Subject: Eight-vessel tablet dissolution tester

Hello,

We run quality-control laboratories for makers of generic medicines. The instruments are ours, and our own technicians repair them. We need a bench-top tablet dissolution tester: eight stirred glass vessels in a heated water bath, under a powered head that lifts, with automatic sampling needles. We would take 200 a year and can pay about 3,500 euros each.

It must use our stock of pharmacopoeia glass and baskets (USP <711>). The 1,000 ml vessels are 102 mm inside, 106 outside and 185 high, with a flange 128 across and 5 thick. The baskets have a 25 mm rim and are 37 high. They turn at 25 to 250 rpm, 25 ± 2 mm above the vessel's floor and within 2 mm of its axis. We test in 500 ml to 1 litre. Needles sample halfway between basket and surface, at least 10 mm from the glass, and leave the liquid between samples. Each ends in a female Luer socket.

All vessels must hold 37 ± 0.5 °C, and the bath must reach 45 °C. From 20 °C it should be at 37 °C within an hour. Supply is 220 V, 50 Hz, with 1,100 W per instrument.

Bench space is 720 mm wide and 600 deep without the mains cable, under a shelf at 1,000 mm that nothing may touch in any position. Two people carry it, so 60 kg dry at most. Rooms run from 5 to 35 °C, with vapour from 0.1 M hydrochloric acid.

The head should rise in under 20 seconds. A hand caught beneath it must never bear more than 150 N (IEC 61010-1), even if the controls fail.

We run eight hours every working day and keep instruments ten years. Technicians must be able to take the bath off for cleaning without opening the housing, and to change one stirring station with hand tools.

Regards,
Laboratory Equipment Manager

**Design reasoning**

**What the glass and the hands ask for**

The vessels fix most heights. A basket works 25 mm over the vessel's floor, so its foot must rise 158 mm to reach the rim. The sampling point also follows: 500 ml stands 78 mm deep, which puts the needle's tip 70 mm over the floor. The hardest mechanical case is the head. It weighs about 200 N, hangs well forward of anything that can guide it, and may press on a hand with only 150 N.

**Two rows of four**

Eight 128 mm flanges in one row need over 1,000 mm, and the bench gives 720. Two rows of four at 144 mm pitch, 158 mm apart, fit a tank 596 x 332 mm. Each needle stands 38 mm from its shaft, toward the middle of the bath, so it clears the glass by 51 - 38 - 1.25 = 11.75 mm and all eight can share one drive between the rows.

The vessel body has 1.5 mm of play all round in its 109 mm opening. Three eccentric washers per vessel close on the flange while a gauge centres it on its shaft. Three knobs clamp the rim, and half a turn brings a flat round and frees it.

**Lifting a head that overhangs**

Tilting the head would swing the baskets into the glass, so it rises straight. A crossbar with a central screw inside the rear housing would need the 200 mm stroke plus guide length, about 350 mm. The head's underside works at 343 mm and lies over the housing, so that loses. Instead, two visible 50 mm aluminium columns slide over fixed 40 mm chromed steel posts. The housing stays 200 mm high.

Each column runs on a PTFE bush at its foot and a PTFE ring on the post's top, 146 mm apart when raised. With the weight at the chassis' middle, 173 mm ahead, the guides carry 200 x 173 / 146 = 237 N. At a friction of 0.15 they drag 2 x 237 x 0.15 = 71 N. PTFE shrinks by about 0.2 mm on this bore near freezing, so the posts are ground 0.3 mm under the 40 mm bore.

A 70 N gas spring in the left post bears at least 71 N of the head. One of 50 N would leave a hand 152 N at 5 °C, where the gas presses less. In the right post a Tr16 x 4 screw lifts a push tube, on which the column's cap only lies. The screw can therefore never pull the head down: at 20 °C a head at rest on a hand loads it with at most about 200 - 71 = 129 N, whatever the motor does. A nut fixed to the head would add the motor's force.

The screw pushes on the right column alone, and that sideways moment raises the guides' drag to about 95 N. Raising takes 129 + 95, or about 225 N, and some 60 N more with a stiff seal in the gas spring. That is at most 0.5 N m at the screw, against 1.2 N m from the gearmotor through a 1:1 belt. At 200 rpm the head rises 13 mm/s. The thread's 5.2 degree lead locks it, so there is no brake.

**Getting a vessel out**

The 200 mm stroke clears the rims by 42 mm. Lifting a vessel out takes another 180 mm, but 380 mm of stroke would leave no overlap on 370 mm posts. So the analyst unlocks that shaft, pulls it up 180 mm and locks it there, and pulls its needle up 60 mm. A middle vessel at the back comes out past the station in front, whose shaft and needle are pulled up too.

A collar set on each shaft brings the basket back to its gauged height. A knob squeezes an acetal collet that drives the shaft and holds it at any height. An O-ring in the spindle's mouth keeps an unlocked shaft from dropping.

**One motor for eight shafts**

Eight motors would keep the stations independent but need eight motors and drivers, which the price does not allow. One NEMA 23 stepper drives one 5M belt round eight pulleys, 18 teeth to 36, so 250 rpm needs 500 at the motor. There I expect 0.55 N m, or 1.1 at the spindles, against an allowance of 0.1 N m each, 0.8 in all. Three back idlers give wrap, and one slides to tighten the belt.

Each hollow stainless spindle runs in two sealed 6002 bearings, 48 mm apart, in its own flanged housing. A 150 N belt pull, 27 mm above the upper bearing, loads it with 234 N. Its rated life is then over 13,000 million turns, and ten years at full speed need 300 million. The shaft's 0.05 mm play in the 125 mm spindle moves the basket's foot by about 0.12 mm.

**Eight needles on one plate**

A 4 mm aluminium carrier slides on two rods and hangs on two T8 x 2 screws, belted to one NEMA 17 stepper. One screw would let the 450 mm plate rack. Even a 60 N drag needs only about 0.06 N m of the motor's 0.35. The stroke is 74 mm, and the stepper stops the tips 31 mm higher for a litre than for 500 ml. Silicone grommets grip the needles, and a bonded sleeve on each restores its height.

**Water, heat and a bath that comes away**

The tank is cemented from 8 mm clear acrylic and holds about 20 litres, plus 8 of medium. Heating 28 kg by 17 K with 900 W takes 28 x 4.19 x 17 / 0.9 = 2,216 s, or 37 minutes before losses. That leaves 200 W for everything else. A 1,000 W heater would save 4 minutes but leave only 100 W, and the 24 V supply alone can give 150.

The heater sits in a stainless canister in the housing, fed by a 10 l/min pump. A flow switch in the relay's input keeps it from firing dry, and a thermal cut-out backs it up. A bulkhead parts the wet bay from the electrics.

Both water ports screw in from inside the tank. With the bath drained and the ports out, it lifts off two pegs, slides forward and unplugs from its probe lead. The hoses stay in place.

**Plate, sheet and bar at 200 a year**

Nothing of our own design needs a mould or press tool, which serves the price. The head's cover and the housing's shell and front are 1.2 mm steel, cut by laser, bent and powder coated. That asks for constant thickness, real bend radii and holes clear of the bends.

The chassis is one milled 10 mm 6061 plate, both the head's floor and the crossbar between the columns. It weighs about 5.6 kg; steel would weigh 16, which breaks the hand limit and nearly uses up the carrying limit. Round parts are turned from bar or tube. Over the acid, screws are stainless, spindles passivated and the chassis anodised, except where it is earthed and where the cover's lugs bond to it. Motors, belts, bearings, lead screws, pump, heater and supply are bought.

**One cable to a moving head**

Power and data for the head run in one loom, coiled round the gas spring inside the left post. No cable hangs outside to catch. Only live, neutral and earth reach the back panel, with enough length to lay it on the bench.

**Building and mending**

The base, posts and lift screw go first, then the water parts and electrics, the housing, columns and tank. The head is built on its chassis as a unit, lowered onto the columns and clamped. Cover, locks and needles follow.

To change a station, the technician unscrews the basket holders with the head up. He lowers it to stay clear of the shelf, draws the shafts out upward with their locks and collars, pulls the needles and takes off the cover. He then slackens the belt, removes one pulley and undoes three M4 screws. The bearing housing lifts out complete.

**Check against the brief**

- Glass and baskets: met by size. The 106 mm bodies hang in 109 mm openings, and the holder takes the 25 mm rim.
- Basket height and centring: adjustable; to be tested with the gauge.
- 25 to 250 rpm: met by the ratio; torque to be tested.
- Sampling point: 11.75 mm from the glass, less about 0.4 mm of needle play. It is met only if the gauge centres the vessel within 1.3 mm. Each needle ends in a female Luer hub.
- Needles out of the liquid: to be tested. At a full litre the home switch stops the tips only 1 to 2 mm above the surface; at 900 ml there is ample room. If they stay wet, the carrier needs a longer stroke.
- 37 °C within an hour, and 45 °C: to be tested.
- ± 0.5 °C: to be tested. Both ports lie in the left half of the bath, so the right end is the weak spot. If it lags, a pipe must carry the return there.
- 1,100 W: not yet shown, and still to be measured. With the 24 V supply at its full 150 W it is 900 + 150 = 1,050 W, which leaves 50 W for the supply's own losses and the heater's tolerance. Should they take more, the heater must be smaller.
- Space: met in use, 649 x 522 mm, and 890 mm high with the head up and a shaft pulled up as far as it goes. Shafts and needles may be drawn right out only with the head down. With it up, a needle would reach 1,056 mm, and a shaft without its basket holder over 1,000 mm; both need a stop, unless the buyer agrees to a rule.
- 60 kg: estimated at 47 kg; to be weighed.
- Acid vapour and 5 to 35 °C: to be tested.
- Rise under 20 s: met, 15 s.
- 150 N: met by the sum for a head at rest on the hand. It is 129 N at 20 °C, and at 5 °C the gas spring loses about 4 N. That makes 133 N, and leaves 17 N in reserve as it loses gas over the years. Head and spring must be measured cold. Whether the head still sinks against its guides and the seal has to be tested: from the top, with a stiff seal, only 200 - 71 - 30 = 99 N draws it down against about 82 N of drag. If it sticks while the push tube runs down, it can then drop. That blow must be worked out, and the spring damped more if it exceeds 150 N.
- Ten years: met for the spindle bearings; belts, PTFE, pump and gas spring to be tested.
- Bath removal and station change: met, though one station's change disturbs all eight shafts. About 2 mm of water stays after draining and is sponged out.
- 3,500 euros: not costed; the parts list must be priced before release. The single stirring motor and the lack of moulds serve it.

One more point is open: there is no separate emergency button, and the mains switch is at the back. The lift runs only while its key is held. The risk assessment to IEC 61010-1 must settle whether a stop button has to be added at the front.

design.py (build123d, millimetres) builds the pieces and their assembly, and ends with product, the parts list, where each made piece names the folder of its shop programs. Its other words: bodies: what moves as one, the first standing still; joins: how the copies of a body hold; joints: a tree, each at 0 in the pose drawn; stops: copies that meet at the end of a range; couples: gears, screws, belts and cables; followers: pushed along until they touch; cables: drawn only; order: each copy with the way it comes from, and how far; show: about six seconds of the product at work; carries: the load of its use; yearly: how many are made in a year; spec: the ratings, loads, sizes and flows of such a product; drives: what moves each axis; tools: tool points with their payload; unit: two parts of one bought reducer or screw. Part 1 of 4:

FILE: design.py
"""Tablet dissolution tester: eight stirred vessels in a heated bath, under a head that lifts on two columns."""
import math

from build123d import *


# ---------------------------------------------------------------- sizes
ON = (Align.CENTER, Align.CENTER, Align.MIN)
UNDER = (Align.CENTER, Align.CENTER, Align.MAX)
CUT = Mode.SUBTRACT
COARSE = {3: 0.5, 4: 0.7, 5: 0.8, 6: 1.0, 8: 1.25}  # ISO metric pitches
CLEAR = {3: 3.4, 4: 4.5, 5: 5.5, 6: 6.6}  # clearance holes
FLOAT = 5.5  # round an M4 screw that sets a bent or welded piece in its place
CLINCH_HOLE, STANDOFF_HOLE, STUD_HOLE, EARTH_HOLE = 5.4, 4.2, 3, 4  # self-clinching M4 nuts, M3 nuts and standoffs, M3 studs, M4 studs
WASHER_T = 0.8  # ISO 7089 size 4
GROOVE_D, GROOVE_W, E_CLIP_T, E_CLIP_SHAFT = 6, 0.75, 0.7, 8  # DIN 6799 size 6
M6_RELIEF_D, M6_RELIEF_L = 4.6, 2  # undercut of a turned M6 stud
M6_RELIEF = [(6, -M6_RELIEF_L), (M6_RELIEF_D, -M6_RELIEF_L), (M6_RELIEF_D, 0)]
TIGHT = 0.01  # an M7 seat for an outer ring, a k6 seat for an inner one
TURNED_FIT, FINE_FIT = 0.08, 0.05  # interference between turned faces, and in a ground or reamed bore
SKIN, GAUGE, BEND_R, SEAM = 1.2, 2, 2, 0.2  # cover sheet, base and bracket sheet, inside radius, gap at a folded corner


def circle(radius, angles, centre=(0, 0)):
    return [(centre[0] + radius * math.cos(math.radians(a)), centre[1] + radius * math.sin(math.radians(a))) for a in angles]


def grid(dx, dy, centre=(0, 0)):
    return [(centre[0] + i * dx / 2, centre[1] + j * dy / 2) for j in (-1, 1) for i in (-1, 1)]


def about(centres, offsets):
    return [(x + u, y + v) for x, y in centres for u, v in offsets]


# Stations: the front row first, from the left
PITCH, ROW_Y = 144, 79
STATIONS = [(PITCH * (k - 1.5), y) for y in (-ROW_Y, ROW_Y) for k in range(4)]

# Base
WIDTH, FRONT, BACK, DECK, BASE_H, BASE_LEAN = 604, -177, 337, 50, 25, 11
RAIL_X, RAIL_W, RAIL_H, RAIL_FROM, RAIL_TO = 283, 16, 20, -164, 326
CROSS_Y, CROSS_WALL = -50, 1.5
FOOT_YS, FOOT_TOP_D, FOOT_D = (-140, 302), 26, 22
FOOT_H = DECK - GAUGE - RAIL_H

# Rear housing
HOUSE_FRONT, HOUSE_H, LIP = 167, 200, 16
HOUSE_TOP = DECK + HOUSE_H
WALL_Y, WALL_FOOT = HOUSE_FRONT + SKIN, 14
WALL_SCREWS = [(x, WALL_Y + 9) for x in (-268, -90, 60, 268)]
BACK_SCREWS = [(s * (WIDTH / 2 - 10), z) for s in (-1, 1) for z in (40, 160)]  # x, height over the deck
SILL_SCREWS = [(x, -16) for x in (-150, 150)]
VENTS, VENT_W, VENT_L = [(s * (90 + 10 * k), z) for s in (-1, 1) for k in range(10) for z in (40, 160)], 3, 40
INLET_AT, INLET_W, INLET_H, INLET_SCREWS = (250, 130), 28, 48, 40  # IEC 60320 C14 with fuse and switch
BULKHEAD_X, BULKHEAD_FROM, BULKHEAD_TO, BULKHEAD_H = 40, 172, 334, 196
BULKHEAD_SCREWS = [(BULKHEAD_X - 10, y) for y in (205, 255)]
BULKHEAD_GAP, EDGE_SEAL_W, EDGE_SEAL_H = 1, 4, 7  # an edge seal dams the gap over the deck
BULKHEAD_WAYS, GROMMET_D = [(300, 180), (230, 40)], 16  # y, height over the deck: mains above, low voltage below

# Head lift
COLUMN_X, COLUMN_Y, COLUMN_D, COLUMN_BORE, STROKE = 200, 222, 50, 45, 200
COLUMNS = [(-COLUMN_X, COLUMN_Y), (COLUMN_X, COLUMN_Y)]
LIFT_AT = COLUMNS[1]
COLUMN_Z, COLUMN_L, COLUMN_WAY = DECK - GAUGE, 375, 54
COLLAR_D, COLLAR_H, COLLAR_PILOT, COLLAR_SCREWS = 86, 8, 56, circle(35, (45, 135, 225, 315))
BED_W, BED_FROM, BED_TO, BED_T = 586, 184, 266, 12
BED_TOP = DECK + BED_T
BED_SCREWS = [(s * RAIL_X, y) for s in (-1, 1) for y in (194, 256)]
POST_D, POST_BORE, POST_L, POST_SEAT, POST_NECK = 40, 32, 370, 33, 38
POST_GROUND, POST_SEAT_L, LIFT_JOURNAL, LIFT_BEARING_D, LIFT_BEARING_W, LIFT_SEAT_L = POST_D - 0.3, 42, 10, 22, 6, 9  # 6900
FLANGE_D, FLANGE_T, SPIGOT_L, FLANGE_SCREWS = 84, 7, 40, circle(34, (45, 135, 225, 315))
FLANGE_WAY, THRUST_SEAT, THRUST_DEPTH = 17, 24.5, 6
FLANGE_Z = COLUMN_Z - FLANGE_T
LIFT_BEARING_Z = FLANGE_Z + LIFT_SEAT_L - LIFT_BEARING_W
LIFT_CLIP_D, LIFT_CLIP_Z = 9.6, LIFT_BEARING_Z - 1.5  # DIN 471 10 x 1
BUSH_D, BUSH_L, BUSH_BEAD_D, BUSH_BEAD_AT, BUSH_BEAD_W = 46, 30, 46.6, 3, 3
BUSH_GROOVE_D, BUSH_GROOVE = BUSH_BEAD_D + 0.2, (BUSH_BEAD_AT - 0.1, BUSH_BEAD_AT + BUSH_BEAD_W)
RING_L, RING_PILOT_L, RING_THREAD, RING_FUNNEL, POST_NECK_L = 25, 13, 36, 3, 21  # M36 x 1
RING_PINS, RING_PIN_D, RING_PIN_L = circle(20, (0, 180)), 2.5, 5  # for a pin spanner
LIFT_LEAD, LIFT_NUT_Z, LIFT_NUT_L, LIFT_NUT_NOSE = 4, 103, 22, 24  # Tr16 x 4
BUFFER_BORE, BUFFER_D, BUFFER_H = 15.6, 26, 10  # a rubber ring that grips the screw's foot and brakes the nut when it runs on alone
STOP_D, STOP_T = 19, 4
THRUST_Z = COLUMN_Z + SPIGOT_L - THRUST_DEPTH
LIFT_SCREW_Z, LIFT_SCREW_TOP = THRUST_Z + 9, LIFT_NUT_Z + LIFT_NUT_L + LIFT_NUT_NOSE + STROKE
PUSH_D, PUSH_BORE, PUSH_NUT_THREAD, FINE = 30, 20, 24, 1.5
PUSH_THREAD_L, PUSH_CORE_L = LIFT_NUT_NOSE + 3, LIFT_NUT_NOSE + 7
PUSH_Z, CAP_Z = LIFT_NUT_Z + LIFT_NUT_L, COLUMN_Z + COLUMN_L
LIFT_KEY_D, LIFT_KEY_L, LIFT_KEY_HEAD_D, LIFT_KEY_HEAD_T, LIFT_KEY_SEAT, KEYWAY_DEPTH = 5, 4.8, 7, 1.2, 17.4, 3  # the seat from the post's axis
LIFT_KEY_Z = COLUMN_Z + POST_L - POST_NECK_L + (RING_PILOT_L - 2) / 2
KEYWAY_FROM = LIFT_KEY_Z - PUSH_Z - STROKE - 2
CAP_L, CAP_W, CAP_T, TIE_THREAD_L, TIES = 80, 40, 10, 16, [(-32, 0), (32, 0)]
CAP_POCKET_D, CAP_FLOOR, CAP_WAY, CAP_WAY_R = 16, 3, 7, 13.5  # for the gas spring's nut, and for the loom
GAS_D, GAS_L, GAS_ROD_D, GAS_ROD_L, GAS_STUD = 18, 295, 8, 275, 10  # gas spring 8/18: 545 long free, 323 to 523 as fitted
GAS_SEAT_D, GAS_SEAT_T, GAS_SEAT_Z, GAS_SEAT_WAY, GAS_SEAT_WAY_R = POST_BORE - 0.5, 12, COLUMN_Z + SPIGOT_L, 9, 9.5
CLAMP_W, CLAMP_D, CLAMP_EAR, CLAMP_FRONT, CLAMP_H, CLAMP_SLIT = 80, 62, 36, -52, 40, 2
CLAMP_BOLTS, CLAMP_PINCH = [(-32, 22), (32, 22), (-32, -22)], [(-45, 16), (-45, 31)]  # x, y; y, z
GEARMOTOR_AT, GEARMOTOR_SCREWS, GEARMOTOR_PILOT = (COLUMN_X - 75, COLUMN_Y), circle(35, (45, 135, 225, 315)), 24
GEARBOX_H, LIFT_TENSION = 40, 4  # the gearmotor slides to tighten its belt
LIFT_PULLEY_Z, LIFT_PULLEY_D, LIFT_TEETH = 29, 27.9, 30  # HTD 3M, belt of 240
GUARD_AT, GUARD_L, GUARD_W, GUARD_H, GUARD_EAR, GUARD_T = (169, COLUMN_Y), 158, 94, 22, 14, 1.5
GUARD_SCREWS = about([GUARD_AT], [(s * (GUARD_L / 2 + 8), 0) for s in (-1, 1)])
SWITCH_HOLES, ROLLER_X, ROLLER_Y, SWITCH_T = [(5.15, -11.1), (-5.15, 11.1)], -11.5, 28.5, 10  # V3 microswitch
SWITCH_REACH, SWITCH_TAB, LEVER_PIVOT, LEVER_SWING = 2.5 - ROLLER_X, 6, (-9.5, -9), 3
LIMIT_X, LIMIT_Y, LIMIT_LOW, LIMIT_HIGH = COLUMN_X + COLUMN_D / 2 + SWITCH_REACH, COLUMN_Y + SWITCH_T / 2, 80, 216
LIMIT_HOLES = [(LIMIT_X + u, z + s * v) for z, s in ((LIMIT_LOW, -1), (LIMIT_HIGH, 1)) for u, v in SWITCH_HOLES]  # x, z
LIMIT_SCREWS, SWITCH_SET = [(LIMIT_X + u, LIMIT_Y + 16) for u in (3, 18)], 2  # slots that set a switch toward its cam
ROLLER_WAY = (COLUMN_X + 26, COLUMN_Y, 22, 12)  # x, y, length, width

# Bath
PAD_T, TANK_W, TANK_D, TANK_WALL, WALL_H, PLATE_T = 2, 596, 332, 8, 181, 10
TANK_Z = DECK + PAD_T
FLOOR_TOP = TANK_Z + TANK_WALL
PLATE_Z = FLOOR_TOP + WALL_H
PLATE_TOP = PLATE_Z + PLATE_T
PEGS, PEG_SEAT, PEG_DEPTH, PEG_SLOT = [(-150, 145), (150, 145)], 7.5, 3.5, 3  # they place the tank under the shafts
BLOCK, BLOCK_H, SINK_D, SINK_DEPTH = 20, 15, 9, 3.5
CORNERS = grid(TANK_W - 2 * TANK_WALL - BLOCK, TANK_D - 2 * TANK_WALL - BLOCK)
VESSEL_D, VESSEL_BORE, VESSEL_H, RIM_D, RIM_T, OPENING = 106, 102, 185, 128, 5, 109  # 1000 ml vessel to USP <711> and ChP 0931
RIM_TOP = PLATE_TOP + RIM_T
HOLD_R, HOLD_D, HOLD_H, HOLD_STEM, WASHER_D = 76, 30, 19, 10, 23.8
HOLD_FLAT, HOLD_THREAD_L, WASHER_H, WASHER_BORE, WASHER_THROW, WASHER_POCKET_D, WASHER_FLOOR = 8, 12, RIM_T - 0.2, 5.1, 1.2, 13, 2
HOLD_DOWNS = [(*circle(HOLD_R, [a], at)[0], a) for k, at in enumerate(STATIONS) for a in ((90, 210, 330) if k % 2 else (30, 150, 270))]
PORT_THREAD, PORT_HOLE, PORT_BORE, HOSE_BORE, HOSE_D, HOSE_R = 16, 16.5, 9, 12, 18, 50
GASKET_FREE, GASKET_T = 2, 1.6  # as sold, and squeezed
DRAIN_Y, DRAIN_Z, DRAIN_HEX_L, DRAIN_L, DRAIN_SLEEVE_D, DRAIN_PULL, SUMP_AT, SUMP_WAY, PORT_D = 105, 74, 14, 47, 26, 4, (-240, -5), 25, 34
PICK_UP_D, PICK_UP_L, PICK_UP_THREAD_L, PICK_UP_CORE_L, PICK_UP_HOLE, PICK_UP_AT, PICK_UP_FLATS, PICK_UP_FLATS_L = 25, 25, 13, 22, 8, 17.5, 22, 10
PORT_L, PORT_FLANGE_T, PORT_GASKET_D, PORT_PINS, PIN_HOLE_D, PIN_HOLE_L = 23, 4, 26, [(-12, 0), (12, 0)], 3, 2
RETURN_X, RETURN_Z, RETURN_WAY, PROBE_X, PROBE_Z, PROBE_WAY = -156, 187, 31.5, 0, 110, 28
SOCKET_D, SOCKET_NOSE_D, SOCKET_FLANGE_D, SOCKET_FLANGE_T, SOCKET_RIM, SOCKET_L, SOCKET_TIP = 22, 30, 52, 4, 0.8, 22, 42
SOCKET_THREAD_L, SOCKET_CORE_L, SOCKET_HOLE, SOCKET_STUDS = 14.5, 19, 4.2, [(-21.5, 0), (21.5, 0)]
SOCKET_Y = TANK_D / 2 + GASKET_T
SOCKET_NOSE_L = WALL_Y + SKIN - SOCKET_Y
PROBE_HOLE, PROBE_THREAD_L = 10.5, 22
ELBOW_W, ELBOW_H, ELBOW_NOSE_L, ELBOW_THREAD_L = 24, 23, 4, 13
CRADLE_L, CRADLE_W, CRADLE_H, CRADLE_STUDS = 62, 18, 21, [(-24, 0), (24, 0)]

# Wet bay and dry bay
WET_Y, PUMP_X, PUMP_Z, SUCTION_X, SUCTION_Z = 300, -114, 90, -255, 34
PUMP_SCREWS = [(PUMP_X + 40, WET_Y + s * 28) for s in (-1, 1)]
HOSE_WAY, HOSE_WAY_R, LEAK_WAYS, LEAK_D = (-244, 287, 48, 50), 10, [(-170, WET_Y), (31, WET_Y)], 10  # x, y, length, width; drains of the wet bay
CAN_D, CAN_WALL, CAN_L, CAN_FLOOR, CAN_LID, HEATER_THREAD = 50, 1.5, 147, 3, 12, 27
CAN_X, CAN_SCREWS, CAN_FOOT, CUT_OUT_Z, SADDLE_T = -10, [(-27, 22), (27, 22)], (70, 60), 165, 0.4
LID_PILOT_L, SPIGOT_D, SPIGOT_COLLAR, SPIGOT_OUT, SPIGOT_ROOT = 4, 15, 5, 25, 2.5
NIPPLE_L, NIPPLE_THREAD_L, FLOW_AT, FLOW_L, FLOW_TIP = 17, 12, 8, 36, 58  # the flow switch screws on the canister's outlet
CAN_AT, CAN_TOP = (CAN_X, WET_Y), DECK + CAN_FLOOR + CAN_L
CAN_INLET, CAN_OUTLET = PUMP_Z - DECK - CAN_FLOOR, RETURN_Z - DECK - CAN_FLOOR
SUPPLY_AT, SUPPLY_SCREWS, RELAY_AT, RELAY_SCREWS = (160, 287), [(-58.5, 0), (58.5, 0)], (268, 299), [(0, -24), (0, 24)]
SHELF_L, SHELF_FROM, SHELF_LEG, SHELF_TO, SHELF_SCREWS = 140, -29, 8, 27, [(-28, 22), (28, 22)]  # from the supply's middle
SUPPLY_Z = BED_TOP + SKIN
DECK_EARTHS, PANEL_EARTH, WALL_EARTH, TAG_T, TAG_L = [(x, 320) for x in (225, 170, 115)], (210, 100), (80, 165), 0.8, 13
LOOM_D, LOOM_WAY, LOOM_Z, LOOM_CLIP, HOSE_CLIP, CLIP_EAR = 4.4, (68, 284), 27.5, (-100, COLUMN_Y), (SUCTION_X, 190), 7
DECK_CLIP_SCREWS = [(LOOM_CLIP[0], LOOM_CLIP[1] + LOOM_D / 2 + CLIP_EAR), (HOSE_CLIP[0] + HOSE_D / 2 + CLIP_EAR, HOSE_CLIP[1])]
POWER_AT, POWER_W, POWER_H, POWER_HOLES, BOARD_T, POST_H = (255, 110), 130, 96, grid(120, 86), 1.6, 8  # y, height over the deck
POWER_PLUGS = {"probe": (-46, -38), "pump": (-28, -38), "flow": (-17, -38), "loom": (0, -38), "relay": (24, -38), "supply": (44, -38), "motor": (-40, 38), "upper limit": (-18, 38), "lower limit": (4, 38)}

# Head
HEAD_W, HEAD_FRONT, HEAD_BACK, HEAD_Z, HEAD_H, HEAD_LEAN = 546, -161, 256, 343, 115, 10
HEAD_TOP = HEAD_Z + HEAD_H
CHASSIS_Z, CHASSIS_T, CHASSIS_W, CHASSIS_FRONT, CHASSIS_BACK = HEAD_Z, 10, 542, -157, 254  # flush with the cover's edge, so that the head comes down flat
CHASSIS_TOP = CHASSIS_Z + CHASSIS_T
CHASSIS_WAY = COLUMN_D + 1
LUG_W, LUG_L, LUG_T = 16, 30, 10
LUGS = grid(HEAD_W - 2 * SKIN - LUG_W, 260)
PANEL = Plane((0, HEAD_FRONT, 0), (1, 0, 0), (0, -math.cos(math.radians(HEAD_LEAN)), math.sin(math.radians(HEAD_LEAN))))
PANEL_MID, OVERLAY_W, OVERLAY_H, OVERLAY_T, REVEAL = 58, 520, 94, 0.5, 2.3
LCD_X, LCD_WINDOW, LCD_GLASS, LCD_HOLES, LCD_DEPTH = 20, (148, 47), (136, 40), grid(176, 54), 10  # 240 x 64 module
KEYS_X, KEYS_WINDOW, KEY, KEY_PITCH = 167, (86, 70), (16, 13), (21, 17)
KEYS = [(KEY_PITCH[0] * (i - 1.5), KEY_PITCH[1] * (1.5 - j)) for j in range(4) for i in range(4)]
ORANGE = (3, 7, 11, 12, 14, 15)
KEY_WAY, KEY_WAY_R = (KEY[0] + 0.6, KEY[1] + 0.6), 2.2
KEY_BOARD, KEY_STUDS, KEY_FRAME_T, KEY_FIELD = (106, 84), grid(97, 74), 8.5, 1.5
CONTROL_AT, CONTROL_W, CONTROL_D, CONTROL_HOLES = (-108, 190), 96, 126, grid(86, 116)
SOCKETS = [(-18, 5, 17, 10), (14, 8, 16, 15)]  # USB stick and printer: x and z on the controller, width, height
CONTROL_PLUGS = {"loom": (-39, 32), "display": (-14, -53), "keys": (24, -53), "driver": (40, 22), "needle motor": (40, -12), "home": (40, -32)}
KEY_PLUG = (0, -35)
DRIVER_AT, DRIVER_SCREWS = (108, 188), [(0, -56), (0, 56)]
HEAD_EARTH, LEAD_D, LEAD_H, LEAD_X, LEAD_Y = (-166, 142), 5, 4, 166, 50
LEAD_CLIPS = [(s * LEAD_X, y, 90 - 90 * s) for s in (-1, 1) for y in (-22, 22)] + [(x, LEAD_Y, 90) for x in (-24, 17)]  # x, y, way of the ear
LEAD_CLIP_SCREWS = [circle(LEAD_D / 2 + CLIP_EAR, [a], (x, y))[0] for x, y, a in LEAD_CLIPS]

# Spindles
HOUSING_D, HOUSING_L, HOUSING_FLANGE_D, HOUSING_FLANGE_T, HOUSING_LIP = 40, 65, 62, 6, 2
HOUSING_SCREWS = circle(25.5, (0, 120, 240))
BEARING_BORE, BEARING_D, BEARING_W, BEARING_SPAN, WAVE_H, CIRCLIP_D, CIRCLIP_T = 15, 32, 9, 48, 1.5, 33.7, 1.2  # 6002, DIN 472
BEARING_Z = CHASSIS_Z + HOUSING_LIP
CIRCLIP_AT = HOUSING_LIP + BEARING_SPAN + BEARING_W + WAVE_H
CIRCLIP_TO = CIRCLIP_AT + CIRCLIP_T + 0.1
SPINDLE_Z, SPINDLE_L, SPINDLE_WAIST, SPINDLE_NOSE, SPINDLE_BORE, LOCK_THREAD_L = 334, 125, 19, 14, 10, 16
SPINDLE_TOP = SPINDLE_Z + SPINDLE_L
DRAG_D, DRAG_AT, DRAG_W = 13.1, 1.5, 2.7  # groove for an O-ring 9.5 x 2, squeezed 19 %
SLINGER_D, SLINGER_H, BEAD_D, BEAD_W = 34, 5.5, 14.4, 2
SLINGER_Z = BEARING_Z - SLINGER_H
LOCK_Z, LOCK_H, LOCK_D, LOCK_BODY, LOCK_NECK, LOCK_NECK_L, LOCK_WAY, LOCK_FLUTES, FLUTE_D = 444, 30, 31, 25, 19, 15, 22, circle(17.5, range(0, 360, 30)), 6
CONE, CONE_FROM, CONE_TO, COLLET_D, COLLET_L, COLLET_SLIT = 12, 18, 22, 12.7, 6.5, 1
DEPTH_D, DEPTH_L, DEPTH_NOSE_D, DEPTH_NOSE_L, DEPTH_SCREW_AT, LOCK_RECESS, LOCK_KEY_HOLE = 17, 8.5, 11.1, 2.5, 5, 17.5, 2.5  # the depth collar, sunk in the lock
DEPTH_Z = SPINDLE_TOP + COLLET_L
SHAFT_D, SHAFT_TOP, SHAFT_STUD = 9.95, 496, 8
BASKET_H, BASKET_D, BASKET_BORE, BASKET_RIM, CLEARANCE = 37, 22.2, 20.2, 25, 25  # basket to USP <711>, 25 over the vessel's floor
VESSEL_FLOOR = RIM_TOP - VESSEL_H + (VESSEL_D - VESSEL_BORE) / 2
BASKET_TOP = VESSEL_FLOOR + CLEARANCE + BASKET_H
HOLDER_T, HOLDER_NOSE, VENT_AT, VENT_D, CLIP_T, CLIP_W = 5, 4, circle(7.5, [60])[0], 2, 0.4, 5
SHAFT_Z = BASKET_TOP + HOLDER_T + CLIP_T
SHAFT_PARK, NEEDLE_PARK = 180, 60  # pulled up so far by hand, they let a vessel out
PULLEY_Z, PULLEY_D, PULLEY_TEETH, PINION_D, PINION_TEETH, BELT_Z, BELT_W, BELT_T = 410, 56.15, 36, 27.5, 18, 420, 9, 1.7  # HTD 5M
STIR_AT, STIR_Z, STIR_SCREWS, STIR_PILOT = (0, 173), 410, grid(47.14, 47.14), 38.2  # NEMA 23
STIR_T, STIR_SPAN, STIR_W, STIR_FOOT, STIR_FEET = 3, 72, 64, 20, grid(96, 44)
IDLERS, IDLER_D, IDLER_Z, IDLER_W, IDLER_POST_D, TENSION = [(0, -70), (27, 95), (-27, 95)], 30, 417.5, 14, 16, 8
IDLER_FOOT_THREAD_L, IDLER_TOP_THREAD_L = 13, 10

# Needles: the tips go from the sampling height for 500 ml to 3 above the level of 1000 ml
NEEDLE_IN, NEEDLE_D, NEEDLE_WALL, NEEDLE_TIP, NEEDLE_TOP, NEEDLE_R, NEEDLE_LEG, NEEDLE_STROKE = 38, 2.5, 0.4, 143, 520, 8, 24, 74
NEEDLES = [(x, y - math.copysign(NEEDLE_IN, y)) for x, y in STATIONS]
HUB_FROM, HUB_L, HUB_D = 18, 20, 11
GUIDE_D, GUIDE_STEM, GUIDE_H, GUIDE_HEAD_Z, NEEDLE_WAY = 16, 10, 15, 11, 2.7
SLEEVE_D, SLEEVE_WALL, SLEEVE_L, SLEEVE_WAY = 4, 0.7, 92, 4.2
FUNNEL, BUSH_FUNNEL, NEEDLE_BUSH_FLANGE, GUIDE_TAIL = 0.8, 2, 11, 2.1
GUIDE_CLIP_AT, BUSH_CLIP_AT = -SKIN - 0.2, -CHASSIS_T - 0.1
CARRIER_Z, CARRIER_T, CARRIER_L, CARRIER_W, CARRIER_WINDOW, CARRIER_RAMP, GRIP_D = 374.5, 4, 450, 92, (100, 48), 2, 4
CARRIER_POCKETS = [(s * x, 0, w, 56) for s in (-1, 1) for x, w in ((92, 60), (206, 22))]  # x, y, length, width
FEEDS, FEED_LEAD, FEED_NUT_D, FEED_SCREWS, FEED_SEAT, FEED_SEAT_L, FEED_WAY = [(-PITCH, 0), (PITCH, 0)], 2, 10.2, [(0, -8), (0, 8)], 19, 6, 15  # T8 x 2
FEED_KEEPERS, FEED_TAIL = about(FEEDS, [(0, -12.5), (0, 12.5)]), 14.5
RODS, ROD_D, ROD_L, ROD_STUD = [(-180, 0), (180, 0)], E_CLIP_SHAFT, 102.5, 9
SLIDE_D, SLIDE_BORE, SLIDE_L, SLIDE_FLANGE_L = 12, 8.2, 12, 7
SLIDE_Z = CARRIER_Z - SLIDE_FLANGE_L
ROD_GROOVES = (SLIDE_Z - CHASSIS_TOP - GROOVE_W, SLIDE_Z + SLIDE_L + NEEDLE_STROKE - CHASSIS_TOP)
FEED_PULLEY_Z, FEED_PULLEY_D, FEED_PULLEY_H, FEED_TEETH = 354, 12.22, 16, 20  # GT2, belts of 340
JOCKEYS, JOCKEY_W, JOCKEY_BORE, JOCKEY_SLEEVE_D = [(-100, -28), (100, -28)], 8, 5, 8  # they slide in slots to tighten the belts
FEED_SHAFT_L, FEED_BELT_ZS = 24, (FEED_PULLEY_Z + 1.2, FEED_PULLEY_Z + 8.8)
FEED_MOTOR_H, FEED_MOTOR_SCREWS, FEED_PILOT, FEED_FEET = 20, grid(31, 31), 22.2, grid(28, 70)  # NEMA 17
HOME_X, HOME_Y, HOME_Z = 26, SWITCH_REACH - CARRIER_WINDOW[1] / 2, CARRIER_Z + NEEDLE_STROKE + 1 - ROLLER_Y
HOME_HOLES = [(HOME_Y + u, HOME_Z + v) for u, v in SWITCH_HOLES]  # y, z


# ---------------------------------------------------------------- sketches that many pieces share
def half_section(*corners):
    """Half of a round piece, to be revolved about Z. A corner is (diameter, z), with a chamfer as third value, or a radius if that is negative."""
    with BuildSketch(Plane.XZ) as section:
        Polygon(*[(c[0] / 2, c[1]) for c in corners], align=None)
        for d, z, edge in (c for c in corners if len(c) == 3):
            corner = section.vertices().sort_by_distance((d / 2, z, 0))[0]
            chamfer(corner, edge) if edge > 0 else fillet(corner, -edge)
    return section.sketch


def folded(plane, thickness, *corners, radius=BEND_R):
    """Section of a bent sheet: one face runs through the corners, and the metal lies to its right."""
    near = [Vector(c) for c in corners]
    ways = [(b - a).normalized() for a, b in zip(near, near[1:])]
    rights = [Vector(w.Y, -w.X) for w in ways]
    far = [p + (m + n) * (thickness / (1 + m.dot(n))) for p, m, n in zip(near, rights[:1] + rights, rights + rights[-1:])]
    with BuildSketch(plane) as section:
        Polygon(*[(p.X, p.Y) for p in far + near[::-1]], align=None)
        for p, q, before, after in zip(near[1:], far[1:], ways, ways[1:]):
            inner, outer = (p, q) if before.cross(after).Z > 0 else (q, p)
            fillet(section.vertices().sort_by_distance(inner)[0], radius)
            fillet(section.vertices().sort_by_distance(outer)[0], radius + thickness)
    return section.sketch


def rounds(d, places, plane=Plane.XY):
    with BuildSketch(plane) as sketch:
        with Locations(*places):
            Circle(d / 2)
    return sketch.sketch


def panes(length, width, places=((0, 0),), plane=Plane.XY, radius=0):
    with BuildSketch(plane) as sketch:
        with Locations(*places):
            RectangleRounded(length, width, radius) if radius else Rectangle(length, width)
    return sketch.sketch


def slots(d, travel, places, angle=0):
    with BuildSketch() as sketch:
        with Locations(*places):
            SlotCenterToCenter(travel, d, angle)
    return sketch.sketch


def outline(plane, *corners):
    with BuildSketch(plane) as sketch:
        Polygon(*corners, align=None)
    return sketch.sketch


def hexagon(across_flats, z=0):
    with BuildSketch(Plane.XY.offset(z)) as sketch:
        RegularPolygon(across_flats / 2, 6, major_radius=False)
    return sketch.sketch


def tap_hole(d, depth):
    """A blind thread below z = 0; its drill goes three pitches deeper."""
    core, drilled = d - COARSE[d], depth + 3 * COARSE[d]
    with BuildPart() as hole:
        revolve(half_section((0, 0), (0, -drilled - 0.18 * core), (core, -drilled), (core, -depth), (d, -depth), (d, 0)), Axis.Z)
    return hole.part


def toothed(d, teeth, groove, z):
    with BuildSketch(Plane.XY.offset(z)) as sketch:
        Circle(d / 2)
        with PolarLocations(d / 2 - groove / 5, teeth, 180 / teeth):
            Circle(groove / 2, mode=CUT)
    return sketch.sketch


def belt_loop(wheels, out):
    """What a belt encloses, `out` beyond its toothed face. Wheels are (x, y, radius), anticlockwise; a negative radius bears on its back."""
    wheels = [(x, y, r + out) for x, y, r in wheels]
    leaves = [math.degrees(math.atan2(v - y, u - x) - math.acos((r - s) / math.hypot(u - x, v - y))) for (x, y, r), (u, v, s) in zip(wheels, wheels[1:] + wheels)]
    with BuildSketch() as loop:
        with BuildLine():
            for k, (x, y, r) in enumerate(wheels):
                come, go, (u, v, s) = leaves[k - 1], leaves[k], wheels[(k + 1) % len(wheels)]
                ThreePointArc(*circle(r, (come, come + ((go - come) % 360 - 360 * (r < 0)) / 2, go), (x, y)))
                Line(*circle(r, [go], (x, y)), *circle(s, [go], (u, v)))
        make_face()
    return loop.sketch


def facing_front(y):
    """Sketch plane at y, with x and z as its axes."""
    return Plane.XZ.offset(-y)


# ---------------------------------------------------------------- base and rear housing
DECK_NUTS = PUMP_SCREWS + about([CAN_AT], CAN_SCREWS) + about([SUPPLY_AT], SHELF_SCREWS) + about([RELAY_AT], RELAY_SCREWS) + PEGS
DECK_CLINCHED = [(CLINCH_HOLE, DECK_NUTS), (EARTH_HOLE, DECK_EARTHS + about([SUMP_AT], CRADLE_STUDS))]
DECK_WAYS = [(COLUMN_WAY, COLUMNS), (SUMP_WAY, [SUMP_AT]), (GROMMET_D, [LOOM_WAY]), (CLEAR[6], BED_SCREWS + about(COLUMNS, FLANGE_SCREWS)), (FLOAT, WALL_SCREWS),
             (CLEAR[4], GUARD_SCREWS + DECK_CLIP_SCREWS), (LEAK_D, LEAK_WAYS)]
GEARMOTOR_SLOTS = [(GEARMOTOR_PILOT, [GEARMOTOR_AT]), (CLEAR[4], about([GEARMOTOR_AT], GEARMOTOR_SCREWS))]


def make_base_tray():
    """Origin on the deck."""
    # The corners are welded shut and dressed; they are drawn as they leave the brake
    half, bend, lean = WIDTH / 2, BEND_R + GAUGE, math.radians(BASE_LEAN)
    nose, setback = FRONT + BASE_H * math.tan(lean), bend * math.tan(math.pi / 4 - lean / 2)
    face = Plane((0, nose, 0), (1, 0, 0), (0, -math.cos(lean), math.sin(lean)))
    slope = BASE_H / math.cos(lean)
    with BuildPart() as tray:
        extrude(folded(Plane.YZ, GAUGE, (FRONT, -BASE_H), (nose, 0), (BACK, 0), (BACK, -BASE_H)), half - bend, both=True)
        extrude(folded(facing_front(nose + setback), GAUGE, (-half, -BASE_H), (-half, 0), (half, 0), (half, -BASE_H)), BACK - bend - nose - setback, dir=(0, 1, 0))
        for x in (-half, half - GAUGE):
            extrude(outline(Plane.YZ.offset(x), (FRONT, -BASE_H), (BACK, -BASE_H), (BACK, -bend), (nose - bend * math.tan(lean), -bend)), GAUGE, dir=(1, 0, 0))
        extrude(panes(WIDTH - 2 * (GAUGE + SEAM), slope - setback, [(0, -(slope + setback) / 2)], face), -GAUGE)
        extrude(panes(WIDTH - 2 * (GAUGE + SEAM), BASE_H - bend, [(0, -(BASE_H + bend) / 2)], facing_front(BACK)), GAUGE)
        for d, places in DECK_WAYS + DECK_CLINCHED:
            extrude(rounds(d, places), -GAUGE, mode=CUT)
        for d, places in GEARMOTOR_SLOTS:
            extrude(slots(d, LIFT_TENSION, places), -GAUGE, mode=CUT)
        extrude(panes(*ROLLER_WAY[2:], [ROLLER_WAY[:2]], radius=5), -GAUGE, mode=CUT)
        extrude(panes(*HOSE_WAY[2:], [HOSE_WAY[:2]], radius=HOSE_WAY_R), -GAUGE, mode=CUT)
        extrude(rounds(CLINCH_HOLE, SILL_SCREWS, facing_front(BACK)), GAUGE, mode=CUT)
    return tray.part


def make_base_rail():
    with BuildPart() as rail:
        extrude(panes(RAIL_W, RAIL_TO - RAIL_FROM, [(0, (RAIL_FROM + RAIL_TO) / 2)]), -RAIL_H)
        extrude(rounds(8, [(0, y) for y in FOOT_YS]), -RAIL_H, mode=CUT)
        extrude(rounds(6, [(0, y) for _, y in BED_SCREWS[:2]]), -RAIL_H, mode=CUT)
    return rail.part


def make_cross_tube():
    with BuildPart() as tube:
        extrude(panes(RAIL_H, RAIL_H, plane=Plane.YZ, radius=2 * CROSS_WALL), RAIL_X - RAIL_W / 2, both=True)
        extrude(panes(RAIL_H - 2 * CROSS_WALL, RAIL_H - 2 * CROSS_WALL, plane=Plane.YZ, radius=CROSS_WALL), RAIL_X, both=True, mode=CUT)
    return tube.part


def make_housing_shell():
    """Top and sides in one, with a mitred lip all along the front and the back. Origin on the deck."""
    half, bend, depth, top = WIDTH / 2, BEND_R + SKIN, BACK - HOUSE_FRONT, Plane.XY.offset(HOUSE_H)
    with BuildPart() as shell:
        extrude(folded(Plane.XY, SKIN, (LIP - half, HOUSE_FRONT), (-half, HOUSE_FRONT), (-half, BACK), (LIP - half, BACK)), HOUSE_H - bend, dir=(0, 0, 1))
        mirror(about=Plane.YZ)
        extrude(folded(Plane.YZ, SKIN, (HOUSE_FRONT, HOUSE_H - LIP), (HOUSE_FRONT, HOUSE_H), (BACK, HOUSE_H), (BACK, HOUSE_H - LIP)), half - bend, both=True)
        extrude(folded(facing_front(HOUSE_FRONT + bend), SKIN, (-half, 0), (-half, HOUSE_H), (half, HOUSE_H), (half, 0)), depth - 2 * bend, dir=(0, 1, 0))
        for y in (HOUSE_FRONT + SKIN, BACK):
            with BuildSketch(facing_front(y)):
                with Locations(*[Location((s * (half - LIP / 2), HOUSE_H - LIP / 2), s * 45) for s in (-1, 1)]):
                    Rectangle(2 * LIP, 0.6)
            extrude(amount=SKIN, mode=CUT)
        for y in (HOUSE_FRONT + bend, BACK):
            extrude(panes(2 * bend + 1.2, 2 * bend + 1.2, [(-half, HOUSE_H), (half, HOUSE_H)], facing_front(y)), bend, mode=CUT)
        extrude(rounds(COLLAR_PILOT + 0.5, COLUMNS, top), -SKIN, mode=CUT)
        extrude(rounds(CLINCH_HOLE, about(COLUMNS, COLLAR_SCREWS), top), -SKIN, mode=CUT)
        extrude(rounds(CLINCH_HOLE, BACK_SCREWS, facing_front(BACK)), SKIN, mode=CUT)
    return shell.part


def make_housing_front():
    """Spot-welded behind the shell's front lip. Origin on the deck."""
    half, face = WIDTH / 2 - 4, facing_front(WALL_Y)
    with BuildPart() as wall:
        extrude(folded(Plane.YZ, SKIN, (WALL_Y + WALL_FOOT + 1, 0), (WALL_Y, 0), (WALL_Y, HOUSE_H - 4)), half, both=True)
        extrude(panes(6, 2 * WALL_FOOT + 4, [(BULKHEAD_X, WALL_Y)]), BEND_R + 2 * SKIN, mode=CUT)
        extrude(rounds(CLINCH_HOLE, WALL_SCREWS), SKIN, mode=CUT)
        extrude(rounds(RETURN_WAY, [(RETURN_X, RETURN_Z - DECK)], face), -SKIN, mode=CUT)
        extrude(rounds(STUD_HOLE, about([(RETURN_X, RETURN_Z - DECK)], SOCKET_STUDS), face), -SKIN, mode=CUT)
        extrude(rounds(PROBE_WAY, [(PROBE_X, PROBE_Z - DECK)], face), -SKIN, mode=CUT)
        extrude(rounds(EARTH_HOLE, [WALL_EARTH], face), -SKIN, mode=CUT)
    return wall.part


def make_back_panel():
    """Flat; its y is the height over the deck."""
    with BuildPart() as panel:
        with BuildSketch():
            with Locations((0, (HOUSE_H - BASE_H - 2) / 2)):
                RectangleRounded(WIDTH - 6, HOUSE_H + BASE_H - 4, 3)
            with Locations(*VENTS):
                SlotOverall(VENT_L, VENT_W, 90, mode=CUT)
            with Locations(*BACK_SCREWS, *SILL_SCREWS):
                Circle(FLOAT / 2, mode=CUT)
            with Locations(PANEL_EARTH):
                Circle(EARTH_HOLE / 2, mode=CUT)
            with Locations(INLET_AT):
                RectangleRounded(INLET_W, INLET_H, 1, mode=CUT)
                with GridLocations(INLET_SCREWS, 0, 2, 1):
                    Circle(CLEAR[3] / 2, mode=CUT)
        extrude(amount=SKIN)
    return panel.part


def make_bulkhead():
    """Parts the wet bay from the electrics and carries the power board. Origin on the deck."""
    face, tangent = Plane.YZ, BED_T + BEND_R + SKIN
    with BuildPart() as wall:
        extrude(outline(face, (BULKHEAD_FROM, tangent), (BED_TO + 2, tangent), (BED_TO + 2, BULKHEAD_GAP), (BULKHEAD_TO, BULKHEAD_GAP), (BULKHEAD_TO, BULKHEAD_H), (BULKHEAD_FROM, BULKHEAD_H)), SKIN, dir=(1, 0, 0))
        extrude(folded(facing_front(BED_FROM + 2), SKIN, (SKIN, BED_T + 20), (SKIN, BED_T), (-19, BED_T)), BED_TO - BED_FROM - 4, dir=(0, 1, 0))
        extrude(rounds(CLEAR[4], about(BULKHEAD_SCREWS, [(-BULKHEAD_X, 0)]), Plane.XY.offset(BED_T)), SKIN, mode=CUT)
        extrude(rounds(GROMMET_D, BULKHEAD_WAYS, face), SKIN, mode=CUT)
        extrude(rounds(STANDOFF_HOLE, about([POWER_AT], POWER_HOLES), face), SKIN, mode=CUT)
    return wall.part


def make_supply_shelf():
    """Keeps the supply off a wet deck; its front edge lies on the lift bed, and it comes out at the back. Origin on the deck."""
    with BuildPart() as shelf:
        extrude(folded(Plane.YZ, SKIN, (SHELF_TO, 0), (SHELF_LEG, 0), (SHELF_LEG, BED_T), (SHELF_FROM, BED_T)), SHELF_L / 2, both=True)
        extrude(rounds(CLEAR[4], SHELF_SCREWS), SKIN, mode=CUT)
        extrude(rounds(CLEAR[3], SUPPLY_SCREWS, Plane.XY.offset(BED_T)), SKIN, mode=CUT)
    return shelf.part


# ---------------------------------------------------------------- head lift
def bed_threads():
    return GUARD_SCREWS + DECK_CLIP_SCREWS + BULKHEAD_SCREWS + LIMIT_SCREWS


def make_lift_bed():
    with BuildPart() as bed:
        with BuildSketch():
            with Locations((0, (BED_FROM + BED_TO) / 2)):
                RectangleRounded(BED_W, BED_TO - BED_FROM, 4)
            for d, places in ((COLUMN_WAY, COLUMNS), (CLEAR[6], BED_SCREWS + about(COLUMNS, FLANGE_SCREWS)), (4, bed_threads())):
                with Locations(*places):
                    Circle(d / 2, mode=CUT)
            for d, places in GEARMOTOR_SLOTS:
                with Locations(*places):
                    SlotCenterToCenter(LIFT_TENSION, d, mode=CUT)
            with Locations(ROLLER_WAY[:2]):
                RectangleRounded(*ROLLER_WAY[2:], 5, mode=CUT)
        extrude(amount=BED_T)
    return bed.part


def make_post_foot():
    """Seats a 6900 bearing below and a 51100 thrust bearing on top; on the left the loom passes through it, and the gas spring stands on it."""
    top, seat, race = FLANGE_T + SPIGOT_L, POST_SEAT + FINE_FIT, LIFT_BEARING_D - TIGHT
    with BuildPart() as foot:
        revolve(half_section((race, 0, 0.5), (FLANGE_D, 0, 0.5), (FLANGE_D, FLANGE_T, 0.5), (seat, FLANGE_T), (seat, top, 1), (THRUST_SEAT, top, 0.5), (THRUST_SEAT, top - THRUST_DEPTH),
                             (FLANGE_WAY, top - THRUST_DEPTH), (FLANGE_WAY, LIFT_SEAT_L), (race, LIFT_SEAT_L)), Axis.Z)
        extrude(rounds(6, FLANGE_SCREWS), FLANGE_T, mode=CUT)
    return foot.part


def make_post():
    """The neck centres the guide ring, and M36 x 1 holds it. On the right it takes the lift key."""
    d, neck, shoulder = POST_GROUND, POST_NECK - 0.05, POST_L - POST_NECK_L
    step = shoulder + RING_PILOT_L - 2
    with BuildPart() as post:
        revolve(half_section((POST_SEAT, 0, 0.8), (d, 0, 0.5), (d, shoulder), (neck, shoulder), (neck, step, 0.5), (RING_THREAD, step), (RING_THREAD, POST_L, 0.6),
                             (POST_BORE, POST_L, 1), (POST_BORE, POST_SEAT_L), (POST_SEAT, POST_SEAT_L)), Axis.Z)
        for hole, start in ((LIFT_KEY_D, 0), (LIFT_KEY_HEAD_D, LIFT_KEY_SEAT)):
            extrude(rounds(hole, [(0, LIFT_KEY_Z - COLUMN_Z)], Plane.YZ.offset(start)), POST_D, mode=CUT)
    return post.part


def make_lift_key():
    """Reaches through the post into the push tube's greased keyway, and keeps the nut from turning; the guide ring shuts it in. Origin under its head."""
    d, head = LIFT_KEY_D - 0.1, LIFT_KEY_HEAD_D - 0.1
    with BuildPart() as key:
        revolve(half_section((0, -LIFT_KEY_L), (d, -LIFT_KEY_L, 0.3), (d, 0), (head, 0), (head, LIFT_KEY_HEAD_T), (0, LIFT_KEY_HEAD_T)), Axis.Z)
    return key.part


def make_guide_ring():
    """Runs dry in the column. Its funnel leads the loom's coil back into the post."""
    d = COLUMN_BORE - 0.3
    with BuildPart() as ring:
        revolve(half_section((POST_NECK, 0, 0.3), (d, 0, 1), (d, RING_L, 0.4), (RING_THREAD, RING_L, RING_FUNNEL), (RING_THREAD, RING_PILOT_L), (POST_NECK, RING_PILOT_L)), Axis.Z)
        extrude(rounds(RING_PIN_D, RING_PINS, Plane.XY.offset(RING_L)), -RING_PIN_L, mode=CUT)
    return ring.part


def make_column():
    d, (low, high) = COLUMN_D - 0.05, BUSH_GROOVE
    with BuildPart() as column:
        revolve(half_section((BUSH_D, 0, 0.3), (d, 0, 1.4), (d, COLUMN_L, 1), (COLUMN_BORE, COLUMN_L, 0.5), (COLUMN_BORE, BUSH_L), (BUSH_D, BUSH_L),
                             (BUSH_D, high), (BUSH_GROOVE_D, high), (BUSH_GROOVE_D, low), (BUSH_D, low)), Axis.Z)
    return column.part


def make_column_bush():
    """Runs dry on the post, with room for the PTFE to shrink in the cold; its bead snaps into the column."""
    d = BUSH_D - 0.03
    with BuildPart() as bush:
        revolve(half_section((POST_D, 0, 1), (d, 0), (d, BUSH_BEAD_AT), (BUSH_BEAD_D, BUSH_BEAD_AT), (BUSH_BEAD_D, BUSH_BEAD_AT + 1), (d, BUSH_BEAD_AT + BUSH_BEAD_W), (d, BUSH_L, 0.3), (POST_D, BUSH_L, 0.5)), Axis.Z)
    return bush.part


def make_collar():
    bore = COLUMN_D + 0.3
    with BuildPart() as collar:
        revolve(half_section((bore, -SKIN), (COLLAR_PILOT, -SKIN, 0.4), (COLLAR_PILOT, 0), (COLLAR_D, 0), (COLLAR_D, COLLAR_H, -2), (bore, COLLAR_H, 0.8)), Axis.Z)
        extrude(rounds(CLEAR[4], COLLAR_SCREWS), COLLAR_H, mode=CUT)
    return collar.part


def make_push_tube():
    """M24 x 1.5 takes the lift nut. The right column's cap only lies on its end: it can push the head up, but never pull it down."""
    length, core = CAP_Z - PUSH_Z, PUSH_NUT_THREAD - FINE
    with BuildPart() as tube:
        revolve(half_section((PUSH_NUT_THREAD, 0), (PUSH_D, 0, 0.5), (PUSH_D, length, 0.5), (PUSH_BORE, length),
                             (PUSH_BORE, PUSH_CORE_L), (core, PUSH_CORE_L), (core, PUSH_THREAD_L), (PUSH_NUT_THREAD, PUSH_THREAD_L)), Axis.Z)
        with BuildSketch(Plane.YZ.offset(PUSH_D / 2)):
            SlotCenterPoint((0, length), (0, KEYWAY_FROM), LIFT_KEY_D)
        extrude(amount=-KEYWAY_DEPTH, mode=CUT)
    return tube.part


def make_gas_spring_seat():
    """Screwed on the gas spring's rod, it centres it in the left post and stands on the foot. The loom passes through it."""
    with BuildPart() as seat:
        revolve(half_section((6, 0), (GAS_SEAT_D, 0, 1), (GAS_SEAT_D, GAS_SEAT_T), (6, GAS_SEAT_T)), Axis.Z)
        with Locations((-GAS_SEAT_WAY_R, 0)):
            Hole(GAS_SEAT_WAY / 2)
    return seat.part


def make_stop_washer():
    """Ends the nut's way up the screw; it bears the stalled motor."""
    with BuildPart() as washer:
        revolve(half_section((CLEAR[6], 0), (STOP_D, 0), (STOP_D, STOP_T, 0.5), (CLEAR[6], STOP_T)), Axis.Z)
    return washer.part


def clamp_outline():
    with BuildSketch() as sketch:
        RectangleRounded(CLAMP_W, CLAMP_D, 4)
        with Locations((0, CLAMP_FRONT / 2)):
            RectangleRounded(CLAMP_EAR, -CLAMP_FRONT, 2)
        fillet(vertices().sort_by_distance((0, -CLAMP_D / 2, 0)).filter_by(lambda v: abs(v.Y + CLAMP_D / 2) < 0.01)[:2], 9)
    return sketch.sketch


def make_column_clamp():
    """Three bolts hold it on the chassis; the jaw without a bolt is drawn onto the column."""
    with BuildPart() as clamp:
        extrude(clamp_outline(), CLAMP_H)
        extrude(rounds(COLUMN_D, [(0, 0)]), CLAMP_H, mode=CUT)
        extrude(panes(CLAMP_SLIT, -CLAMP_FRONT, [(0, CLAMP_FRONT / 2)]), CLAMP_H, mode=CUT)
        extrude(rounds(CLEAR[6], CLAMP_BOLTS), CLAMP_H, mode=CUT)
        with Locations(*[(*p, CLAMP_H) for p in TIES]):
            add(tap_hole(6, TIE_THREAD_L), mode=CUT)
        extrude(rounds(CLEAR[6], CLAMP_PINCH, Plane.YZ), CLAMP_W / 2, mode=CUT)
        extrude(rounds(6, CLAMP_PINCH, Plane.YZ), -CLAMP_W / 2, mode=CUT)
    return clamp.part


def make_column_cap():
    """Stands on the clamp on two spacers, so that the head lands on the column's end before the clamp is pinched. On the left it takes the gas spring and the loom."""
    with BuildPart() as cap:
        extrude(panes(CAP_L, CAP_W, radius=6), CAP_T)
        with Locations((0, 0), *TIES):
            Hole(CLEAR[6] / 2)
        with Locations((CAP_WAY_R, 0)):
            Hole(CAP_WAY / 2)
        extrude(rounds(CAP_POCKET_D, [(0, 0)], Plane.XY.offset(CAP_FLOOR)), CAP_T, mode=CUT)
    return cap.part

def make_limit_bracket():
    """Origin on the lift bed, under the switches' middle."""
    with BuildPart() as bracket:
        extrude(folded(Plane.YZ.offset(-9), GAUGE, (26, 0), (0, 0), (0, LIMIT_HIGH + 17 - BED_TOP)), 35, dir=(1, 0, 0))
        extrude(rounds(CLEAR[3], about(LIMIT_HOLES, [(-LIMIT_X, -BED_TOP)]), Plane.XZ), -GAUGE, mode=CUT)
        extrude(slots(CLEAR[4], SWITCH_SET, about(LIMIT_SCREWS, [(-LIMIT_X, -LIMIT_Y)])), GAUGE, mode=CUT)
    return bracket.part


def make_belt_guard():
    """A tray over the lift belt, hung under the deck by two ears."""
    x, y, bend = GUARD_L / 2, GUARD_W / 2, BEND_R + GUARD_T
    with BuildPart() as guard:
        extrude(folded(Plane.XZ, GUARD_T, (-x - GUARD_EAR, 0), (GUARD_T - x, 0), (GUARD_T - x, GUARD_T - GUARD_H), (x - GUARD_T, GUARD_T - GUARD_H), (x - GUARD_T, 0), (x + GUARD_EAR, 0)), y - bend, both=True)
        extrude(folded(Plane.YZ, GUARD_T, (y, -1), (y, -GUARD_H), (-y, -GUARD_H), (-y, -1)), x - bend, both=True)
        extrude(rounds(CLEAR[4], about(GUARD_SCREWS, [(-GUARD_AT[0], -GUARD_AT[1])])), -GUARD_T, mode=CUT)
    return guard.part


# ---------------------------------------------------------------- bath and water loop
def make_pad():
    """Its hole at the sump centres the elbow's gasket."""
    with BuildPart() as pad:
        extrude(panes(TANK_W, TANK_D, radius=2), PAD_T)
        with Locations(SUMP_AT):
            Hole(PORT_GASKET_D / 2 + 0.5)
        with Locations(*PEGS):
            Hole(5)
    return pad.part


FLOOR_SUMP, FLOOR_SEAT, FLOOR_SLOT = ((x, -y) for x, y in (SUMP_AT, *PEGS))


def make_tank_floor():
    """Lies upside down. One peg's seat is round; the other is long, since acrylic grows with heat and water."""
    with BuildPart() as floor:
        Box(TANK_W, TANK_D, TANK_WALL, align=UNDER)
        with Locations(FLOOR_SUMP):
            Hole(PORT_HOLE / 2)
        extrude(rounds(PEG_SEAT, [FLOOR_SEAT]), -PEG_DEPTH, mode=CUT)
        extrude(slots(PEG_SEAT, PEG_SLOT, [FLOOR_SLOT]), -PEG_DEPTH, mode=CUT)
    return floor.part


def tank_panel(length, holes=()):
    """A wall lying flat; its y is the height over the tank's floor."""
    with BuildPart() as panel:
        extrude(panes(length, WALL_H, [(0, WALL_H / 2)]), TANK_WALL)
        for d, along, z in holes:
            with Locations((along, z - FLOOR_TOP)):
                Hole(d / 2)
    return panel.part


def make_tank_front():
    return tank_panel(TANK_W)


def make_tank_back():
    return tank_panel(TANK_W, [(PORT_HOLE, RETURN_X, RETURN_Z), (PROBE_HOLE, PROBE_X, PROBE_Z)])


def make_tank_left():
    return tank_panel(TANK_D - 2 * TANK_WALL, [(PORT_HOLE, DRAIN_Y, DRAIN_Z)])


def make_tank_right():
    return tank_panel(TANK_D - 2 * TANK_WALL)


def make_corner_block():
    with BuildPart() as block:
        Box(BLOCK, BLOCK, BLOCK_H, align=UNDER)
        Hole(2)
    return block.part


def make_vessel_plate():
    with BuildPart() as plate:
        extrude(panes(TANK_W, TANK_D, radius=2), -PLATE_T)
        extrude(rounds(OPENING, STATIONS), -PLATE_T, mode=CUT)
        extrude(rounds(5, [p[:2] for p in HOLD_DOWNS]), -PLATE_T, mode=CUT)
        with Locations(*CORNERS):
            CounterBoreHole(CLEAR[4] / 2, SINK_D / 2, SINK_DEPTH)
    return plate.part


def make_hold_down_knob():
    """Its skirt clamps the vessel's rim; half a turn, give or take 24 degrees, brings the flat round and frees it."""
    with BuildPart() as knob:
        revolve(half_section((0, 0), (HOLD_D, 0), (HOLD_D, 2, -1), (HOLD_STEM, 7, -3), (HOLD_STEM, 12), (13, 17), (13, HOLD_H, -1), (0, HOLD_H)), Axis.Z)
        extrude(panes(HOLD_D, HOLD_D, [(HOLD_FLAT + HOLD_D / 2, 0)]), HOLD_H, mode=CUT)
        add(tap_hole(5, HOLD_THREAD_L), rotation=(180, 0, 0), mode=CUT)
    return knob.part


def make_centring_washer():
    """An eccentric. Three are turned up to a vessel's rim while a gauge centres it on its shaft, and each is clamped on the plate by a sunk thin nut, at 0.5 N m.
    It is a little lower than the rim, so that the knob bears on the glass."""
    with BuildPart() as washer:
        revolve(half_section((0, 0), (WASHER_D, 0), (WASHER_D, WASHER_H, 1), (0, WASHER_H)), Axis.Z)
        with Locations((WASHER_THROW, 0, WASHER_H)):
            CounterBoreHole(WASHER_BORE / 2, WASHER_POCKET_D / 2, WASHER_H - WASHER_FLOOR)
    return washer.part


def hose_tail(root, tip):
    """Corners of a spigot for a 12 mm hose, with one barb."""
    return [(HOSE_BORE, root), (HOSE_BORE, tip - 6), (HOSE_BORE + 1, tip - 4), (HOSE_BORE + 1, tip - 3), (HOSE_BORE - 1, tip)]


def make_tank_port():
    """Suction and return alike. It is screwed in from inside the tank, M16 x 1.5; with both out, the tank lifts off and leaves elbow."""
    with BuildPart() as port:
        revolve(half_section((PORT_BORE, -PORT_FLANGE_T, 1), (PORT_D, -PORT_FLANGE_T, 1.5), (PORT_D, 0), (PORT_THREAD, 0), (PORT_THREAD, PORT_L, 1), (PORT_BORE, PORT_L)), Axis.Z)
        extrude(rounds(PIN_HOLE_D, PORT_PINS, Plane.XY.offset(-PORT_FLANGE_T)), PIN_HOLE_L, mode=CUT)  # for a pin spanner
    return port.part


def make_elbow_cradle():
    """Holds the elbow up in the deck's hole and keeps it from turning; the port draws it 0.4 off the cradle's floor as it squeezes the gasket. Origin under the deck."""
    x = SUMP_WAY / 2
    with BuildPart() as cradle:
        extrude(folded(Plane.XZ, GAUGE, (-CRADLE_L / 2, 0), (-x, 0), (-x, -CRADLE_H), (x, -CRADLE_H), (x, 0), (CRADLE_L / 2, 0)), CRADLE_W / 2, both=True)
        extrude(rounds(CLEAR[4], CRADLE_STUDS), -GAUGE, mode=CUT)
    return cradle.part


def make_drain_pick_up():
    """The drain coupling's nut, M16 x 1.5, held by its flats with the hole (+X) downward: the drain hose siphons the bath to 2 over the floor."""
    core = PORT_THREAD - FINE
    with BuildPart() as pick_up:
        revolve(half_section((PORT_THREAD, 0), (PICK_UP_D, 0), (PICK_UP_D, PICK_UP_L, 1), (0, PICK_UP_L), (0, PICK_UP_CORE_L), (core, PICK_UP_CORE_L),
                             (core, PICK_UP_THREAD_L), (PORT_THREAD, PICK_UP_THREAD_L)), Axis.Z)
        extrude(rounds(PICK_UP_HOLE, [(0, PICK_UP_AT)], Plane.YZ), PICK_UP_D, mode=CUT)
        extrude(panes(PICK_UP_D, PICK_UP_D, [(0, s * (PICK_UP_FLATS + PICK_UP_D) / 2) for s in (-1, 1)], Plane.XY.offset(PICK_UP_L)), -PICK_UP_FLATS_L, mode=CUT)
    return pick_up.part


def make_return_socket():
    """Stays on the housing's wall and takes the tank's return port. Origin in the gasket's seat."""
    core, seat, back = PORT_THREAD - FINE, PORT_GASKET_D + 0.5, SOCKET_NOSE_L + SOCKET_FLANGE_T
    with BuildPart() as socket:
        revolve(half_section((PORT_THREAD, 0), (seat, 0), (seat, -SOCKET_RIM), (SOCKET_NOSE_D, -SOCKET_RIM, 0.4), (SOCKET_NOSE_D, SOCKET_NOSE_L), (SOCKET_FLANGE_D, SOCKET_NOSE_L), (SOCKET_FLANGE_D, back, 0.5),
                             (SOCKET_D, back), (SOCKET_D, SOCKET_L, 1), *hose_tail(SOCKET_L, SOCKET_TIP), (PORT_BORE, SOCKET_TIP),
                             (PORT_BORE, SOCKET_CORE_L), (core, SOCKET_CORE_L), (core, SOCKET_THREAD_L), (PORT_THREAD, SOCKET_THREAD_L)), Axis.Z)
        with Locations(*SOCKET_STUDS):
            Hole(SOCKET_HOLE / 2)
    return socket.part


def make_canister_tube():
    with BuildPart() as tube:
        Cylinder(CAN_D / 2, CAN_L, align=ON)
        Hole(CAN_D / 2 - CAN_WALL)
        extrude(rounds(HOSE_BORE, [(0, CAN_INLET)], Plane.XZ), CAN_D, mode=CUT)
        extrude(rounds(HOSE_BORE, [(0, CAN_OUTLET)], Plane.YZ), -CAN_D, mode=CUT)
    return tube.part


def make_canister_floor():
    """Closes the tube. Both its screws stand behind the tube, where the back panel opens."""
    with BuildPart() as floor:
        extrude(panes(*CAN_FOOT, radius=4), CAN_FLOOR)
        with Locations(*CAN_SCREWS):
            Hole(CLEAR[4] / 2)
    return floor.part


def make_canister_lid():
    """M27 x 1.5 for the heater."""
    pilot = CAN_D - 2 * CAN_WALL - 0.2
    with BuildPart() as lid:
        revolve(half_section((HEATER_THREAD, -LID_PILOT_L), (pilot, -LID_PILOT_L, 1), (pilot, 0), (CAN_D, 0), (CAN_D, CAN_LID, 0.5), (HEATER_THREAD, CAN_LID)), Axis.Z)
    return lid.part


CAN_ROOT = [(PORT_BORE, -SPIGOT_ROOT), (HOSE_BORE - 0.1, -SPIGOT_ROOT, 0.4), (HOSE_BORE - 0.1, 0)]  # the end that is welded into the tube


def make_canister_spigot():
    with BuildPart() as spigot:
        revolve(half_section(*CAN_ROOT, (SPIGOT_D, 0), (SPIGOT_D, SPIGOT_COLLAR), *hose_tail(SPIGOT_COLLAR, SPIGOT_OUT), (PORT_BORE, SPIGOT_OUT)), Axis.Z)
    return spigot.part


def make_canister_nipple():
    """M16 x 1.5 for the flow switch, which seals on its end."""
    with BuildPart() as nipple:
        revolve(half_section(*CAN_ROOT, (PORT_THREAD, 0), (PORT_THREAD, NIPPLE_L, 1), (PORT_BORE, NIPPLE_L)), Axis.Z)
    return nipple.part
